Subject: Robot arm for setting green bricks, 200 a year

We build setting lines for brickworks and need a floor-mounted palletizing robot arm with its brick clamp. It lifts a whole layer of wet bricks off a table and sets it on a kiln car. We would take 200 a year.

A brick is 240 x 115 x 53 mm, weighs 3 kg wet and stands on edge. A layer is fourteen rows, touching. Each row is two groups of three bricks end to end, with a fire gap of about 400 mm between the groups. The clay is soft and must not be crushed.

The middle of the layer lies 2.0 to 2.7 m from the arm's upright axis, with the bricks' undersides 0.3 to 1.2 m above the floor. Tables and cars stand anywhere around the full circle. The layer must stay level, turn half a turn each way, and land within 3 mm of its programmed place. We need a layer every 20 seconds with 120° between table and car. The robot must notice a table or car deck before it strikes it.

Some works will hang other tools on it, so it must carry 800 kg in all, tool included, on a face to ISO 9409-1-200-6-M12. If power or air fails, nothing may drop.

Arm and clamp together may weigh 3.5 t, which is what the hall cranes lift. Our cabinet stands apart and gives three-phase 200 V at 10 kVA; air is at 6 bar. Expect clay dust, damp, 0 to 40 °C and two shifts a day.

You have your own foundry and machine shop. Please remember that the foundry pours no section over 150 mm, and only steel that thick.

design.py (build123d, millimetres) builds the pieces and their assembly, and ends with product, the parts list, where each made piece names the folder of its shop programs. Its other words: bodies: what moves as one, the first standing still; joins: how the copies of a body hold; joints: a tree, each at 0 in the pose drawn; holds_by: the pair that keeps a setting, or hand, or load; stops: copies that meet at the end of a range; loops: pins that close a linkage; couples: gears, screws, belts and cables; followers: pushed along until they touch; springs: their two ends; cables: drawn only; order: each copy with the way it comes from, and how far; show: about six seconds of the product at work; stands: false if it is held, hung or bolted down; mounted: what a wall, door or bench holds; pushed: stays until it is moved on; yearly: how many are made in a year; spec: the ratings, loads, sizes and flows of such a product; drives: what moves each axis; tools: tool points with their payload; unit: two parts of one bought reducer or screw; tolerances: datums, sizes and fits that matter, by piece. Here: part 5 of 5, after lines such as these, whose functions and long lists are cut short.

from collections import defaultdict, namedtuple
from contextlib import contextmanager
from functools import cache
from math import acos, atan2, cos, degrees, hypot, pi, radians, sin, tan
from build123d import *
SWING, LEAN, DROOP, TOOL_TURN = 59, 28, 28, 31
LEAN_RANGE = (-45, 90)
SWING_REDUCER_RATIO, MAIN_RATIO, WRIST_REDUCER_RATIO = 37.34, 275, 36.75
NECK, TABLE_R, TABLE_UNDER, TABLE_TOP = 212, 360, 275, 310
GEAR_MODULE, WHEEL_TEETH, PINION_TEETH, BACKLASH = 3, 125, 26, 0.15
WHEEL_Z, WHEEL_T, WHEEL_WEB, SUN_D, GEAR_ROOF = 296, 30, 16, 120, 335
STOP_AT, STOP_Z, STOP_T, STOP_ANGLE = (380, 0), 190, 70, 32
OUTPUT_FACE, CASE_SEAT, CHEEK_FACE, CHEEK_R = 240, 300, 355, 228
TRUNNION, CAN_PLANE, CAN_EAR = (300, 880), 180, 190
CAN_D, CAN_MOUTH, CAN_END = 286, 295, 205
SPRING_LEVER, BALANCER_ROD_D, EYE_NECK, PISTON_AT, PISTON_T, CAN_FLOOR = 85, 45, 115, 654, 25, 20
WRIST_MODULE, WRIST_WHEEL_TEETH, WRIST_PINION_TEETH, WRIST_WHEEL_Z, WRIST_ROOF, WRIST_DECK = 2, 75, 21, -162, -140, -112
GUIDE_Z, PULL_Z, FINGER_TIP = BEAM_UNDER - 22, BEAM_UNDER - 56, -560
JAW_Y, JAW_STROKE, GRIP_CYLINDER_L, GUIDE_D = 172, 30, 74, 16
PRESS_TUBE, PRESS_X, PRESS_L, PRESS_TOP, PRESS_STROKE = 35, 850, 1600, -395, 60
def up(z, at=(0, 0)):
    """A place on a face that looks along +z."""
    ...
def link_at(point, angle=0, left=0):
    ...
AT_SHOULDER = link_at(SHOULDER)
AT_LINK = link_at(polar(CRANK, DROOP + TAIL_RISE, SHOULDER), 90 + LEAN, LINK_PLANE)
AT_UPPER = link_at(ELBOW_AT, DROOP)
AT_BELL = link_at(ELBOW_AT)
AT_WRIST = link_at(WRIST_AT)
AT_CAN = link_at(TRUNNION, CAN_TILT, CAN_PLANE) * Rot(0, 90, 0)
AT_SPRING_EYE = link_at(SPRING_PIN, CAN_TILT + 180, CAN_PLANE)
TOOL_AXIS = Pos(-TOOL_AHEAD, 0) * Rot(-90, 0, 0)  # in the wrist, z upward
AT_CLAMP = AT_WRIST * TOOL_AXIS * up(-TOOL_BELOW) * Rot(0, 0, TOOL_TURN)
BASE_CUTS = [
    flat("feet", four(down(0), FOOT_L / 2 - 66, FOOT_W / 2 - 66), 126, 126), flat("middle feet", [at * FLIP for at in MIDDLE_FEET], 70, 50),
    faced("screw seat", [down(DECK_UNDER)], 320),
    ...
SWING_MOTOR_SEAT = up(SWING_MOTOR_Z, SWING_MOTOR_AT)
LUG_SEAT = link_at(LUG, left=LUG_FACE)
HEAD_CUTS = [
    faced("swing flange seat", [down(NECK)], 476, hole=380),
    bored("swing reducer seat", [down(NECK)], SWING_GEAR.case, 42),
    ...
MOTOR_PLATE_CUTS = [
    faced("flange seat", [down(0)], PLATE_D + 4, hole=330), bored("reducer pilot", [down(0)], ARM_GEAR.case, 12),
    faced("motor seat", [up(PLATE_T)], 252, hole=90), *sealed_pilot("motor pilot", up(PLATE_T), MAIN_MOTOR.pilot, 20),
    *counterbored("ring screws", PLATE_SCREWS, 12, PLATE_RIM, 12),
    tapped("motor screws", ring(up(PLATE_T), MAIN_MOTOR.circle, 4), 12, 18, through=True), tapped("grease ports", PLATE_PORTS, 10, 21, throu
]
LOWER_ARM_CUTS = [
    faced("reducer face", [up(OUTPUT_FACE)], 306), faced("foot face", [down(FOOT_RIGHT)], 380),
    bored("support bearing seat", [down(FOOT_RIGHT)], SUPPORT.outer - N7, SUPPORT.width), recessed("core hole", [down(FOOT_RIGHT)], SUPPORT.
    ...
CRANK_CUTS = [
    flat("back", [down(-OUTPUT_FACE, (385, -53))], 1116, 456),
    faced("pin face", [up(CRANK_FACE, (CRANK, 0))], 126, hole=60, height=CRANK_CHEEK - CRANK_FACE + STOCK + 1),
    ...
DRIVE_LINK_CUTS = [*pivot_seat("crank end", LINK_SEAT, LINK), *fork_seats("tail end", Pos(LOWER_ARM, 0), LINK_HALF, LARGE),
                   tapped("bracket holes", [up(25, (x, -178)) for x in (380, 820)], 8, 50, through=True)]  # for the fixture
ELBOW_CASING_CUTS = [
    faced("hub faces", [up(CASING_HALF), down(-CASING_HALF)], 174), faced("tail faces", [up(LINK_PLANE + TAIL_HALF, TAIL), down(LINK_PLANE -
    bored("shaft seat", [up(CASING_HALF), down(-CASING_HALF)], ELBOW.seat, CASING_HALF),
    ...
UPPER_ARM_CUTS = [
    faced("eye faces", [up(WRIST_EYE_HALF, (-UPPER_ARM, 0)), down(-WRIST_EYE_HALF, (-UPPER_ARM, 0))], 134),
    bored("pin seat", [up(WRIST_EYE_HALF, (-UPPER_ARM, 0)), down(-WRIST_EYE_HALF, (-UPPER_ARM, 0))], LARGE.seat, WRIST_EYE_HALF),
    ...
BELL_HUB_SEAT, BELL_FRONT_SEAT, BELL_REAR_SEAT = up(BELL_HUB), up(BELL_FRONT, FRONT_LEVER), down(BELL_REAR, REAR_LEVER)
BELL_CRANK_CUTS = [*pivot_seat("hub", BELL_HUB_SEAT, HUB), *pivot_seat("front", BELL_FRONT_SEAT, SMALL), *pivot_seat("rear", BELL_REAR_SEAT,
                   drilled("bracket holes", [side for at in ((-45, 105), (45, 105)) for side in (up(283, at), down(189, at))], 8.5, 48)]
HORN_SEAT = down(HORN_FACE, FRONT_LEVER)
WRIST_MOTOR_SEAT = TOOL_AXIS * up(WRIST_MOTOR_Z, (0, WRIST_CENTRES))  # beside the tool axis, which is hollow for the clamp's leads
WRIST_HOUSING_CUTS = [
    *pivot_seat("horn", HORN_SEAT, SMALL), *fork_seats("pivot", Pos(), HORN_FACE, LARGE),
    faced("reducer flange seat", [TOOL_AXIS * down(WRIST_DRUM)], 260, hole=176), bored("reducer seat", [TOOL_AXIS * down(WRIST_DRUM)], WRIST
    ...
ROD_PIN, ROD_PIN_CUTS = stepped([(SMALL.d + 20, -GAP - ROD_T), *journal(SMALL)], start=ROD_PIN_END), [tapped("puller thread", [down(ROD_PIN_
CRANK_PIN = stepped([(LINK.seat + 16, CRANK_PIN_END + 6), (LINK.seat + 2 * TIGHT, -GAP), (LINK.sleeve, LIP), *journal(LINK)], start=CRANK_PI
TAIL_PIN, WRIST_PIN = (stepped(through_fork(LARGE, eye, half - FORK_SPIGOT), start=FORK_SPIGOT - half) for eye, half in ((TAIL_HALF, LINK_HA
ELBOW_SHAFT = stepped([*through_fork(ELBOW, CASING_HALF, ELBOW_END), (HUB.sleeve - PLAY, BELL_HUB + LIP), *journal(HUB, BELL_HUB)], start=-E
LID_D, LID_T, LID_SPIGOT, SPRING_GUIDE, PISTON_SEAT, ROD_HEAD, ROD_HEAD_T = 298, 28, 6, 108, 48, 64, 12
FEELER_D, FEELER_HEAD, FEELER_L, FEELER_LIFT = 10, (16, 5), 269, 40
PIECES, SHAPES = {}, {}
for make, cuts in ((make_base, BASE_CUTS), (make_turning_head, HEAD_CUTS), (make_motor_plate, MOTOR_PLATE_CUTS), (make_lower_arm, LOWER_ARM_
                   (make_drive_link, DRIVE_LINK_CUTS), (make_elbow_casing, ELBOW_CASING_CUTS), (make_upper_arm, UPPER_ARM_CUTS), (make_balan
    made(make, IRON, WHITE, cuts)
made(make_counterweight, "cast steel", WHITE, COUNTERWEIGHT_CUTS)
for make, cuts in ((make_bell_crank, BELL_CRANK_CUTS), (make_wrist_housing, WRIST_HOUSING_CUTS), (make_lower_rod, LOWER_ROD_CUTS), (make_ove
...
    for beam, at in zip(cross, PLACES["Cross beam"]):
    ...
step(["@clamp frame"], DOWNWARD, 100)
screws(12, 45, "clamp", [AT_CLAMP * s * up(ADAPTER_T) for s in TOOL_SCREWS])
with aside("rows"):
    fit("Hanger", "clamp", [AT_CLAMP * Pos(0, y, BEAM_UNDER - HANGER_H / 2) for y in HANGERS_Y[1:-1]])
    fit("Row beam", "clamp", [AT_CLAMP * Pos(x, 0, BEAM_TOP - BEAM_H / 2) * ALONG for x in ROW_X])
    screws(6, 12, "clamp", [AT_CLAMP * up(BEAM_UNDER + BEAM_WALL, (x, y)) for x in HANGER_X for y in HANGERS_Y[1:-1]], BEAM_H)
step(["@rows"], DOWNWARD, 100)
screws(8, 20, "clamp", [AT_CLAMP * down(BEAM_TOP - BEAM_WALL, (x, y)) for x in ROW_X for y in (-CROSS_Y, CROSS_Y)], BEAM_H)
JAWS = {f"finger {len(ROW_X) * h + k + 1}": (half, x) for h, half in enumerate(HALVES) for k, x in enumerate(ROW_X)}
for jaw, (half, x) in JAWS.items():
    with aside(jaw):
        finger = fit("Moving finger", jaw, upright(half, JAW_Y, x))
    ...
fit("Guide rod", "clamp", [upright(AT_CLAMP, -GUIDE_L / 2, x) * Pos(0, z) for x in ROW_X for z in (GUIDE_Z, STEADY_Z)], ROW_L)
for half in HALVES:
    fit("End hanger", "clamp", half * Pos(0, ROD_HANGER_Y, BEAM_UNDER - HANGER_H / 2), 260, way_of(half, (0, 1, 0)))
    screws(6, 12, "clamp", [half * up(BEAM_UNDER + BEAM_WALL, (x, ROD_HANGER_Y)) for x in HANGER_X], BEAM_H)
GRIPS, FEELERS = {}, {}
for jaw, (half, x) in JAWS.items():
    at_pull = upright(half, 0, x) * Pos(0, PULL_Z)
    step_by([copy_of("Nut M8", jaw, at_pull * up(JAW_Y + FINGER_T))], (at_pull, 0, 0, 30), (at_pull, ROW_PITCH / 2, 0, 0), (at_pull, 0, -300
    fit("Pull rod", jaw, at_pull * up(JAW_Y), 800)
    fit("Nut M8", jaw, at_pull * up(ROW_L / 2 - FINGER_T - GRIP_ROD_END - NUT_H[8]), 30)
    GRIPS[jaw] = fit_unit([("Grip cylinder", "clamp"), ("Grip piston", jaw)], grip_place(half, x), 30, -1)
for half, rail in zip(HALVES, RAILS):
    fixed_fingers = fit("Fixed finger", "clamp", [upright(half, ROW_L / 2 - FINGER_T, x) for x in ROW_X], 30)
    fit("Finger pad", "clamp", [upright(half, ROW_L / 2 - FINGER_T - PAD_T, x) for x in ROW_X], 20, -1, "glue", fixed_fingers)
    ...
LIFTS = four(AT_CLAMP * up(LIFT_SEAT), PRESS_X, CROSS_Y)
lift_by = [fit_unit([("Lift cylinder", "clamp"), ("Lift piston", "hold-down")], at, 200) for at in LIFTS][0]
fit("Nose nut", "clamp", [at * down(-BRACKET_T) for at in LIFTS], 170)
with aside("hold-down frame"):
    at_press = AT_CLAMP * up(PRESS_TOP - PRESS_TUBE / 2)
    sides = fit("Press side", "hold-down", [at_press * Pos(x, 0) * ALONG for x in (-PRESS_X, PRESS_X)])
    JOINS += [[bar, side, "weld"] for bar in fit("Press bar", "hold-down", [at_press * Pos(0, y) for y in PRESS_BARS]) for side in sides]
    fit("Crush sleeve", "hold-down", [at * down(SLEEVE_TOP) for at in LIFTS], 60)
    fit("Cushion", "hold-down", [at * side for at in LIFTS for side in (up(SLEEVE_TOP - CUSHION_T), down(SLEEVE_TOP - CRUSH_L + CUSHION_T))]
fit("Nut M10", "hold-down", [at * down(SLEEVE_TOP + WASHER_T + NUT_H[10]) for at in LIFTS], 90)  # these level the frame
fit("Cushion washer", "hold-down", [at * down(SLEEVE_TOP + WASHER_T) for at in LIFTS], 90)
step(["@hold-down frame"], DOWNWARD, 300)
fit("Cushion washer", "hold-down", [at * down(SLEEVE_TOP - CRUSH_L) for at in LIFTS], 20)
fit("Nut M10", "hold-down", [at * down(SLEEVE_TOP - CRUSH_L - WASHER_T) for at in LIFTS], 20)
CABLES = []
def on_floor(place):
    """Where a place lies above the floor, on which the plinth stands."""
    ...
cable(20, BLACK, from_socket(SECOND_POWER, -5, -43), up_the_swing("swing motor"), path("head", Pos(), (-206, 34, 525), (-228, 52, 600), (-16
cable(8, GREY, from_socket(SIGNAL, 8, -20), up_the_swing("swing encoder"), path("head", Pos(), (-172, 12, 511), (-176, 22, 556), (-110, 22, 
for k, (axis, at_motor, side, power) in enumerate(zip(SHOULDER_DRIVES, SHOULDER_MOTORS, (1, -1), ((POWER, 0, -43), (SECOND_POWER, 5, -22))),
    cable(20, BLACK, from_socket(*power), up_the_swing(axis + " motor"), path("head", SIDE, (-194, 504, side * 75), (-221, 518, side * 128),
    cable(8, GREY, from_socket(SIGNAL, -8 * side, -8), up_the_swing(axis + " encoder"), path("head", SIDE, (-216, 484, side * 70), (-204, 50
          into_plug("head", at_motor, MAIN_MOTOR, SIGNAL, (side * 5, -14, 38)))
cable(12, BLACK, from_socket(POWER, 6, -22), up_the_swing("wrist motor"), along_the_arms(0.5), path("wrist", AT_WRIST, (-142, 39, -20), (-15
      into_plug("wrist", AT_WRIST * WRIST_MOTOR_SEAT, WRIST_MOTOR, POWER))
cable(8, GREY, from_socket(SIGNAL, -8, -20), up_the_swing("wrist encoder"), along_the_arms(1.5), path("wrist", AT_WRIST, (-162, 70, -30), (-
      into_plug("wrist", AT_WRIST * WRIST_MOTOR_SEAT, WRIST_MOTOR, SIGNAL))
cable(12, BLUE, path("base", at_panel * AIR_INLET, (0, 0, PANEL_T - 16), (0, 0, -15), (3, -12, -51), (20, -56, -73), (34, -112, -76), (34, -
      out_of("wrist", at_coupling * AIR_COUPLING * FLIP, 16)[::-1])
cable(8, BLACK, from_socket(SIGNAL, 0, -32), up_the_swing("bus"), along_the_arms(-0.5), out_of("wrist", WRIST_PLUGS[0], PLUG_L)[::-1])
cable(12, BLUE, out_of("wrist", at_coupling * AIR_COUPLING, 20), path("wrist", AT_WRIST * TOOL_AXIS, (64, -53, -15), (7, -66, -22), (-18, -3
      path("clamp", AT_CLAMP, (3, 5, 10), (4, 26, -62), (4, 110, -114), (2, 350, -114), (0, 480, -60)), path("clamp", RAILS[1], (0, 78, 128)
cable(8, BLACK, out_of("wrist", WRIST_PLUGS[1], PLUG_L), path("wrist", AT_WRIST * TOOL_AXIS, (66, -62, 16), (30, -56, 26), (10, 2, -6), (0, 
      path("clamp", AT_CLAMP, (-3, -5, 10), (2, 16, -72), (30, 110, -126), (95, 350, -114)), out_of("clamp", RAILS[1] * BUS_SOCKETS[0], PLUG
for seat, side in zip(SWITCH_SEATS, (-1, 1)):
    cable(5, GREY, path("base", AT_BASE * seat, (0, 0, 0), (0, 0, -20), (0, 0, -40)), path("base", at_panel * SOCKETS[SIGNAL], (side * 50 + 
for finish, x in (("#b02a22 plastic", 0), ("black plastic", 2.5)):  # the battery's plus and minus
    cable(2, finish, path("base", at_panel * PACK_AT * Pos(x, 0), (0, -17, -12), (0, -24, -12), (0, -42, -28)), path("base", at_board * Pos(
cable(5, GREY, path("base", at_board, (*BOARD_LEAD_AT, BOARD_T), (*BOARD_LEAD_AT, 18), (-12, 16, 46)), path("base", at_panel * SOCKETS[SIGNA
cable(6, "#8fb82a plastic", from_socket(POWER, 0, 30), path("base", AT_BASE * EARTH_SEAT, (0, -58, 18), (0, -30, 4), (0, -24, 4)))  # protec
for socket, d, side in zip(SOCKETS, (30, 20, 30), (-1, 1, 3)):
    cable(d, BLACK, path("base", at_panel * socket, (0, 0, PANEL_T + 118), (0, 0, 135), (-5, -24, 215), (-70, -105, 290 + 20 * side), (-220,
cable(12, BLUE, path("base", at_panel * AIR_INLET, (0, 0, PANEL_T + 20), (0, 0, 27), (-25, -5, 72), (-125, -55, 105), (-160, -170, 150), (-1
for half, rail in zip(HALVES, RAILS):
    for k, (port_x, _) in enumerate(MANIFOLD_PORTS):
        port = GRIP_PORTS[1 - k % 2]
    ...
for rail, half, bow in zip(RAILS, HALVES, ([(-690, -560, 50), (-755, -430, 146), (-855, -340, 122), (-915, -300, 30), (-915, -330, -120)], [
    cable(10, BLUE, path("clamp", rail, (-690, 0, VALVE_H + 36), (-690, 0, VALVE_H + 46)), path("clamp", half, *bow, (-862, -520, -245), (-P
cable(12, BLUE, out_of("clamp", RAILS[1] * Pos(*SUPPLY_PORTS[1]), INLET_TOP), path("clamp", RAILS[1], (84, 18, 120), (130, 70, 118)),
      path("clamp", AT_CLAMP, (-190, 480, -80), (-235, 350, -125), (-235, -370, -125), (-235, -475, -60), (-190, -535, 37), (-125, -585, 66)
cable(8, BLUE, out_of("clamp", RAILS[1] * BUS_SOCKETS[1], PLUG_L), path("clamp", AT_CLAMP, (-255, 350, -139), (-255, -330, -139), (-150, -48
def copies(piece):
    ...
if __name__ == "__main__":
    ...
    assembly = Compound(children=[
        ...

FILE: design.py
        *copies("Bearing BS2-2214-2RS inner ring"),  # Bearing BS2-2214-2RS inner ring
        *copies("End cover"),  # End cover
        *copies("Grease nipple"),  # Grease nipple
        *copies("Crank"),  # Crank
        *copies("Crank journal"),  # Crank journal
        *copies("Arm reducer case"),  # Arm reducer case
        *copies("Arm reducer carrier"),  # Arm reducer carrier
        *copies("Arm reducer bearing"),  # Arm reducer bearing
        *copies("O-ring 345"),  # O-ring 345
        *copies("O-ring 273"),  # O-ring 273
        *copies("Screw M16x110"),  # Screw M16x110
        *copies("Motor plate"),  # Motor plate
        *copies("Screw M12x70"),  # Screw M12x70
        *copies("Arm reducer input gear"),  # Arm reducer input gear
        *copies("Screw M8x80"),  # Screw M8x80
        *copies("Motor guard"),  # Motor guard
        *copies("Screw M6x16 with thread lock"),  # Screw M6x16 with thread lock
        *copies("Elbow casing"),  # Elbow casing
        *copies("Elbow shaft"),  # Elbow shaft
        *copies("Elbow sleeve"),  # Elbow sleeve
        *copies("Lip seal 100x125"),  # Lip seal 100x125
        *copies("Bearing NCF3016 outer ring"),  # Bearing NCF3016 outer ring
        *copies("Bearing NCF3016 inner ring"),  # Bearing NCF3016 inner ring
        *copies("Elbow ring"),  # Elbow ring
        *copies("Lip seal 80x110"),  # Lip seal 80x110
        *copies("Elbow cap"),  # Elbow cap
        *copies("Drive link"),  # Drive link
        *copies("Bearing 32012 outer ring"),  # Bearing 32012 outer ring
        *copies("Bearing 32012 inner ring"),  # Bearing 32012 inner ring
        *copies("Lip seal 70x92"),  # Lip seal 70x92
        *copies("Crank pin"),  # Crank pin
        *copies("Locknut M60"),  # Locknut M60
        *copies("Link cap"),  # Link cap
        *copies("Flush nipple"),  # Flush nipple
        *copies("Tail pin"),  # Tail pin
        *copies("Large sleeve"),  # Large sleeve
        *copies("Lip seal 60x80"),  # Lip seal 60x80
        *copies("Bearing NCF3010 outer ring"),  # Bearing NCF3010 outer ring
        *copies("Bearing NCF3010 inner ring"),  # Bearing NCF3010 inner ring
        *copies("Fork cap"),  # Fork cap
        *copies("Bell crank"),  # Bell crank
        *copies("Bearing 32014 outer ring"),  # Bearing 32014 outer ring
        *copies("Bearing 32014 inner ring"),  # Bearing 32014 inner ring
        *copies("Bearing 33108 outer ring"),  # Bearing 33108 outer ring
        *copies("Bearing 33108 inner ring"),  # Bearing 33108 inner ring
        *copies("Lip seal 50x72"),  # Lip seal 50x72
        *copies("Locknut M70"),  # Locknut M70
        *copies("Hub cap"),  # Hub cap
        *copies("Counterweight"),  # Counterweight
        *copies("Screw M20x150"),  # Screw M20x150
        *copies("Hole cap"),  # Hole cap
        *copies("Dowel"),  # Dowel
        *copies("Upper arm"),  # Upper arm
        *copies("Screw M12x50"),  # Screw M12x50
        *copies("Wrist housing"),  # Wrist housing
        *copies("Harness clamp"),  # Harness clamp
        *copies("Screw M6x65"),  # Screw M6x65
        *copies("Lip seal 45x62"),  # Lip seal 45x62
        *copies("Coupling bracket"),  # Coupling bracket
        *copies("Air inlet"),  # Air inlet
        *copies("Air inlet nut"),  # Air inlet nut
        *copies("Bus socket"),  # Bus socket
        *copies("Bus socket nut"),  # Bus socket nut
        *copies("Bus plug"),  # Bus plug
        *copies("Wrist pin"),  # Wrist pin
        *copies("Wrist reducer case"),  # Wrist reducer case
        *copies("Wrist reducer carrier"),  # Wrist reducer carrier
        *copies("Wrist reducer bearing"),  # Wrist reducer bearing
        *copies("Wrist reducer centre gear"),  # Wrist reducer centre gear
        *copies("O-ring 191"),  # O-ring 191
        *copies("O-ring 72"),  # O-ring 72
        *copies("Bearing 61812 outer ring"),  # Bearing 61812 outer ring
        *copies("Bearing 61812 inner ring"),  # Bearing 61812 inner ring
        *copies("Screw M10x55"),  # Screw M10x55
        *copies("Wrist motor stator"),  # Wrist motor stator
        *copies("Wrist motor rotor"),  # Wrist motor rotor
        *copies("Wrist motor brake"),  # Wrist motor brake
        *copies("Wrist motor encoder"),  # Wrist motor encoder
        *copies("Wrist reducer input gear"),  # Wrist reducer input gear
        *copies("O-ring 110"),  # O-ring 110
        *copies("Screw M8x35 with thread sealant"),  # Screw M8x35 with thread sealant
        *copies("Power plug"),  # Power plug
        *copies("Tool flange"),  # Tool flange
        *copies("Wrist tube"),  # Wrist tube
        *copies("Screw M12x35"),  # Screw M12x35
        *copies("Edge grommet"),  # Edge grommet
        *copies("Cup spacer"),  # Cup spacer
        *copies("Link spacer"),  # Link spacer
        *copies("Small sleeve"),  # Small sleeve
        *copies("Lower rod"),  # Lower rod
        *copies("Rod pin"),  # Rod pin
        *copies("Locknut M40"),  # Locknut M40
        *copies("Rod cap"),  # Rod cap
        *copies("Overhead rod"),  # Overhead rod
        *copies("Collar half"),  # Collar half
        *copies("Balancer rod"),  # Balancer rod
        *copies("Balancer piston"),  # Balancer piston
        *copies("Inner spring"),  # Inner spring
        *copies("Outer spring"),  # Outer spring
        *copies("Balancer lid"),  # Balancer lid
        *copies("Lid bush"),  # Lid bush
        *copies("Balancer can"),  # Balancer can
        *copies("Screw M10x50"),  # Screw M10x50
        *copies("Trunnion bush"),  # Trunnion bush
        *copies("Balancer eye"),  # Balancer eye
        *copies("Set screw with thread lock"),  # Set screw with thread lock
        *copies("Bearing SL045010 outer ring"),  # Bearing SL045010 outer ring
        *copies("Bearing SL045010 inner ring"),  # Bearing SL045010 inner ring
        *copies("Trunnion pin"),  # Trunnion pin
        *copies("Balancer pin"),  # Balancer pin
        *copies("Lock screw with thread lock"),  # Lock screw with thread lock
        *copies("Hatch cover"),  # Hatch cover
        *copies("Screw M6x60"),  # Screw M6x60
        *copies("Zone switch"),  # Zone switch
        *copies("Earth lug"),  # Earth lug
        *copies("Screw M6x12 with thread lock"),  # Screw M6x12 with thread lock
        *copies("Connector panel"),  # Connector panel
        *copies("Standoff"),  # Standoff
        *copies("Battery board"),  # Battery board
        *copies("Screw M3x8"),  # Screw M3x8
        *copies("Battery pack"),  # Battery pack
        *copies("Screw M4x10"),  # Screw M4x10
        *copies("Base power socket"),  # Base power socket
        *copies("Base socket"),  # Base socket
        *copies("Base power plug"),  # Base power plug
        *copies("Base plug"),  # Base plug
        *copies("Cross beam"),  # Cross beam
        *copies("Nut bar"),  # Nut bar
        *copies("Weld nut"),  # Weld nut
        *copies("Side beam"),  # Side beam
        *copies("Riser beam"),  # Riser beam
        *copies("Top beam"),  # Top beam
        *copies("Adapter plate"),  # Adapter plate
        *copies("Corner post"),  # Corner post
        *copies("Gusset"),  # Gusset
        *copies("Lift bracket"),  # Lift bracket
        *copies("Centring ring"),  # Centring ring
        *copies("Screw M12x45"),  # Screw M12x45
        *copies("Hanger"),  # Hanger
        *copies("Row beam"),  # Row beam
        *copies("Moving finger"),  # Moving finger
        *copies("Finger slider"),  # Finger slider
        *copies("Steady bush"),  # Steady bush
        *copies("Finger pad"),  # Finger pad
        *copies("Guide rod"),  # Guide rod
        *copies("End hanger"),  # End hanger
        *copies("Nut M8"),  # Nut M8
        *copies("Pull rod"),  # Pull rod
        *copies("Grip cylinder"),  # Grip cylinder
        *copies("Grip piston"),  # Grip piston
        *copies("Fixed finger"),  # Fixed finger
        *copies("End plate"),  # End plate
        *copies("Top strip"),  # Top strip
        *copies("Bottom strip"),  # Bottom strip
        *copies("Screw M6x50"),  # Screw M6x50
        *copies("Feeler block"),  # Feeler block
        *copies("Screw M6x20 with thread lock"),  # Screw M6x20 with thread lock
        *copies("Feeler rod"),  # Feeler rod
        *copies("Feeler collar"),  # Feeler collar
        *copies("Collar screw with thread lock"),  # Collar screw with thread lock
        *copies("Feeler sensor"),  # Feeler sensor
        *copies("Screw M3x12"),  # Screw M3x12
        *copies("Valve rail"),  # Valve rail
        *copies("Screw M8x40"),  # Screw M8x40
        *copies("Valve manifold"),  # Valve manifold
        *copies("Supply fitting"),  # Supply fitting
        *copies("Blanking plug"),  # Blanking plug
        *copies("Bus terminator"),  # Bus terminator
        *copies("Air valve"),  # Air valve
        *copies("Screw M8x70"),  # Screw M8x70
        *copies("Lift cylinder"),  # Lift cylinder
        *copies("Lift piston"),  # Lift piston
        *copies("Nose nut"),  # Nose nut
        *copies("Press side"),  # Press side
        *copies("Press bar"),  # Press bar
        *copies("Crush sleeve"),  # Crush sleeve
        *copies("Cushion"),  # Cushion
        *copies("Nut M10"),  # Nut M10
        *copies("Cushion washer"),  # Cushion washer
    ])


def hinge(name, on, moves, place, way=1, **more):
    return {"name": name, "type": "hinge", "on": on, "moves": moves, "at": on_floor(place), "axis": way_of(place, (0, 0, way)), **more}


def slide(name, on, moves, place, travel, way=1):
    return {**hinge(name, on, moves, place, way, range=travel), "type": "slide"}


def loop(first, second, place):
    return {"between": [first, second], "at": on_floor(place), "axis": way_of(place)}


def close_seats(cuts):
    """Bearing seats are held about their size as drawn, other bores over it; the large ones a grade wider. Seats in line and gear centres are held in place too."""
    through, placed = ("shaft seat", "pin seat", "tail pin seat"), ("shoulder reducer seats", "centre bearing seat", "motor pilot", "bearing seats")
    return [{"at": list((place * up(-cut.more - 3)).position), "d": cut.d, "size": ("JS" if "bearing" in cut.name else "H") + ("8" if cut.d > 130 else "7"), "ra": 1.6,
             **({"position": 0.15} if any(name in cut.name for name in placed) else {})}
            for cut in cuts if cut.kind == "bore" for place in (cut.places[:1] if cut.name in through else cut.places)]


def ground_seats(profile):
    """The long seats of a ground pin."""
    return [{"at": [r, 0, (z0 + z1) / 2], "size": "js6", "ra": 0.8} for (r, z0), (r1, z1) in zip(profile, profile[1:]) if r == r1 and z1 - z0 > 20]


GROUND = {"Elbow shaft": ELBOW_SHAFT, "Tail pin": TAIL_PIN, "Wrist pin": WRIST_PIN, "Crank pin": CRANK_PIN, "Rod pin": ROD_PIN}

BORED = {"Base": BASE_CUTS, "Turning head": HEAD_CUTS, "Motor plate": MOTOR_PLATE_CUTS, "Lower arm": LOWER_ARM_CUTS, "Crank": CRANK_CUTS, "Drive link": DRIVE_LINK_CUTS,
         "Elbow casing": ELBOW_CASING_CUTS, "Upper arm": UPPER_ARM_CUTS, "Bell crank": BELL_CRANK_CUTS, "Wrist housing": WRIST_HOUSING_CUTS}


def fingers(travel):
    return {jaw: travel for jaw in JAWS}


# The controller also keeps the arms 22 to 165 degrees apart, which is the elbow's range, keeps the clamp off head and floor, and the middle of every tool 1500 from the swing's axis.
# Here each arm's range stands alone, although not every pair of angles can be reached
LOWER_RANGE, UPPER_RANGE, ELBOW_RANGE = [end - LEAN for end in LEAN_RANGE], [-120 + DROOP, 15.5 + DROOP], [-75, 68]
product = {
    "name": "Four-axis palletizing robot arm with brick clamp",
    "yearly": 200,
    "pieces": {name: piece for name, piece in PIECES.items() if PLACES[name]},
    "bodies": dict(BODIES),
    "joins": JOINS,
    "joints": [
        hinge("swing", "base", "head", up(NECK), range=[-180 - SWING, 180 - SWING]),
        hinge("lower arm", "head", "lower arm", AT_SHOULDER * up(CASE_SEAT), range=LOWER_RANGE, after={"upper arm": 8}),
        hinge("upper arm", "head", "crank", AT_SHOULDER * up(-CASE_SEAT), -1, range=UPPER_RANGE, after={"lower arm": 27}),
        hinge("elbow", "lower arm", "upper arm", AT_UPPER, range=ELBOW_RANGE),
        hinge("wrist pivot", "upper arm", "wrist", AT_WRIST, range=UPPER_RANGE),
        hinge("tool turn", "wrist", "clamp", at_output * up(50), range=[-360 - TOOL_TURN, 360 - TOOL_TURN]),
        hinge("crank pin", "crank", "drive link", AT_LINK, -1, range=ELBOW_RANGE),
        hinge("bell crank", "upper arm", "bell crank", AT_BELL * BELL_HUB_SEAT * up(30), range=UPPER_RANGE),
        hinge("lower rod", "head", "lower rod", LUG_SEAT * up(30), range=LOWER_RANGE),
        hinge("overhead rod", "bell crank", "overhead rod", AT_BELL * BELL_FRONT_SEAT * up(30), -1, range=UPPER_RANGE),
        hinge("trunnion", "head", "balancer can", link_at(TRUNNION, left=CAN_PLANE), range=[-7, 10]),
        slide("balancer", "balancer can", "balancer rod", AT_CAN * up(CAN_MOUTH), [-2, 62]),
        hinge("centre gear", "head", "centre gear", up(GEAR_ROOF + 10)),
        hinge("swing rotor", "head", "swing rotor", SWING_MOTOR_SEAT * up(100)),
        *[hinge(axis + " rotor", "head", axis + " rotor", at * up(100)) for axis, at in zip(SHOULDER_DRIVES, SHOULDER_MOTORS)],
        hinge("wrist gear", "wrist", "wrist gear", AT_WRIST * TOOL_AXIS * up(WRIST_ROOF + 7)),
        hinge("tool turn rotor", "wrist", "tool turn rotor", AT_WRIST * WRIST_MOTOR_SEAT * up(100)),
        hinge("swing stop", "base", "swing stop", at_stop * up(STOP_T / 2), range=[-STOP_ANGLE, STOP_ANGLE]),
        slide("hold-down", "clamp", "hold-down", LIFTS[0], [0, PRESS_STROKE], -1),
        *[slide(jaw, "clamp", jaw, upright(half, JAW_Y, x) * Pos(0, GUIDE_Z), [0, JAW_STROKE]) for jaw, (half, x) in JAWS.items()],
        *[{**slide(feeler, "clamp", feeler, seat, [0, FEELER_LIFT]), "holds_by": "load"} for feeler, (seat, *_) in FEELERS.items()],
    ],
    "loops": [loop("drive link", "upper arm", at_tail), loop("lower rod", "bell crank", AT_BELL * BELL_REAR_SEAT * up(30)),
              loop("overhead rod", "wrist", AT_WRIST * HORN_SEAT * up(30)), loop("balancer rod", "lower arm", AT_SPRING_EYE)],
    "couples": [
        {"follows": "centre gear", "drive": "swing", "ratio": SWING_REDUCER_RATIO, "between": [sun, "Swing reducer carrier-1"], "unit": True},
        {"follows": "swing rotor", "drive": "centre gear", "ratio": -WHEEL_TEETH / PINION_TEETH, "between": [swing_pinion, wheel]},
        *[{"follows": axis + " rotor", "drive": axis, "ratio": MAIN_RATIO, "between": [pinion, f"Arm reducer carrier-{k + 1}"], "unit": True} for k, (axis, (_, pinion, _)) in enumerate(SHOULDER_DRIVES.items())],
        {"follows": "wrist gear", "drive": "tool turn", "ratio": WRIST_REDUCER_RATIO, "between": [wrist_sun, "Wrist reducer carrier-1"], "unit": True},
        {"follows": "tool turn rotor", "drive": "wrist gear", "ratio": -WRIST_WHEEL_TEETH / WRIST_PINION_TEETH, "between": [wrist_pinion, wrist_sun]},
    ],
    "followers": [{"joint": "swing stop", "between": [stop, striker], "pushed": True}],  # the lever gives way so that the swing passes 180 degrees, then stops it
    "stops": [{"joint": "swing stop", "at": way * STOP_ANGLE, "between": [stop, buffer]} for way, buffer in zip((1, -1), buffers)]
             + [{"joint": feeler, "at": at, "between": [part, block]} for feeler, (_, block, *parts) in FEELERS.items() for at, part in zip((0, FEELER_LIFT), parts)],
    "springs": [{"copy": spring, "from": ["balancer can", on_floor(at_lid * up(LID_T + LID_SPIGOT))], "to": ["balancer rod", on_floor(at_rod * up(PISTON_AT))]} for spring in springs],
    # Main motors give 48 N m through 275:1 (the swing's 180:1), the wrist motor 11.5 through 131:1; the gearing passes 85% of it.
    # The reducers set every peak and every rated torque, the large ones' at 6 rpm; top speed is for the short middle of a move.
    # At full load the upper arm asks 9100 N m at most, and the lower arm 9000 after the balancer's share.
    "drives": [
        {"joint": "swing", "by": swing_by, "rated": 6400, "peak": 12250, "speed": 65, "brake": True},
        *[{"joint": axis, "by": by, "rated": 9200, "peak": 17500, "speed": 65, "brake": True} for axis, (by, _, _) in SHOULDER_DRIVES.items()],
        {"joint": "tool turn", "by": wrist_by, "rated": 1176, "peak": 2940, "speed": 125, "brake": True},
        {"joint": "hold-down", "by": lift_by, "rated": 1660, "peak": 1660, "speed": 200},  # the rod sides of four cylinders at 6 bar, of which one is named
        *[{"joint": jaw, "by": by, "rated": 415, "peak": 415, "speed": 150} for jaw, by in GRIPS.items()],  # the slider's friction leaves 300 N on 90 N of bricks
    ],
    "tools": [{"on": flange, "at": on_floor(AT_CLAMP), "payload_kg": 500}],
    # The cabinet, which is left out, holds breaker, rectifier, four servo amplifiers and the two-channel stop circuit:
    # a stop opens the motor contactor and drops the brake rail, so that the spring brakes close.
    # Rails: 3 x 200 V from the amplifiers, 10 kVA, of which the controller lets the drives draw 9.5 together; 24 V 5 A for the brakes; 24 V 3 A for valves and sensors;
    # 5 V 1 A for the encoders; 3.6 V from the battery pack for their turn counters; air at 6 bar.
    # Swing, lower arm and upper arm motors: 45 A at the rated torque, held to 90 A at the peak; a 20 mm cable of four 10 mm2 cores and the brake pair each.
    # Wrist motor: 17 A, 42 A peak, a 12 mm cable with the brake pair. Lower arm and wrist share the first power socket, swing and upper arm the second.
    # Earth: a core in each motor cable, and a 6 mm lead from the first power socket to a screw of its own in the base.
    # Four encoders: an 8 mm cable each from the signal socket, where the battery board's 5 mm lead joins them.
    # Two zone switches: a 5 mm lead each to the signal socket and the safety board's inputs.
    # Clamp: an 8 mm cable with fieldbus and 24 V from the signal socket, by the wrist's bus socket, to the node in each manifold.
    # A node drives its 14 stations and two air valves, and reads 14 finger cylinders, two lift cylinders, two feelers and two pressure switches.
    "cables": CABLES,
    "order": STEPS[0],  # the harness is drawn in before its clamps, the hatch and the panel are closed, which no step says
    "show": [
        {"move": {"upper arm": -4, "lower arm": 2}, "seconds": 0.6},
        {"move": fingers(20), "seconds": 0.4},
        {"move": {"upper arm": 18, "lower arm": -22}, "seconds": 1},
        {"move": {"swing": -120, "tool turn": 90}, "seconds": 1.8},
        {"move": {"upper arm": 3, "lower arm": 24}, "seconds": 1},
        {"move": {**fingers(0), "hold-down": 40}, "seconds": 0.4},
        {"move": {"upper arm": 20, "lower arm": 0, "hold-down": 0}, "seconds": 0.7},
        {"move": {"swing": 0, "tool turn": 0, "upper arm": 0}, "seconds": 1.6},
    ],
    # The spigot of each bearing cap is faced to suit at assembly; caps, hatch and panel go on with liquid gasket.
    "tolerances": {**{name: {"general": "ISO 2768-mK", "features": close_seats(cuts)} for name, cuts in BORED.items()},
                   **{name: {"general": "ISO 2768-fH", "features": ground_seats(profile)} for name, profile in GROUND.items()}, "together": [["Elbow casing", "Upper arm"]]},
    "stands": False,  # it is anchored, inside a fence whose gate is in the stop circuit
    "mounted": [base, plinth, *anchors],
    "spec": {"grams": 2_980_000, "volts": 200, "watts": 10_000},  # 2547 kg of arm, 68 of plinth, and my estimate of 365 for the clamp
}
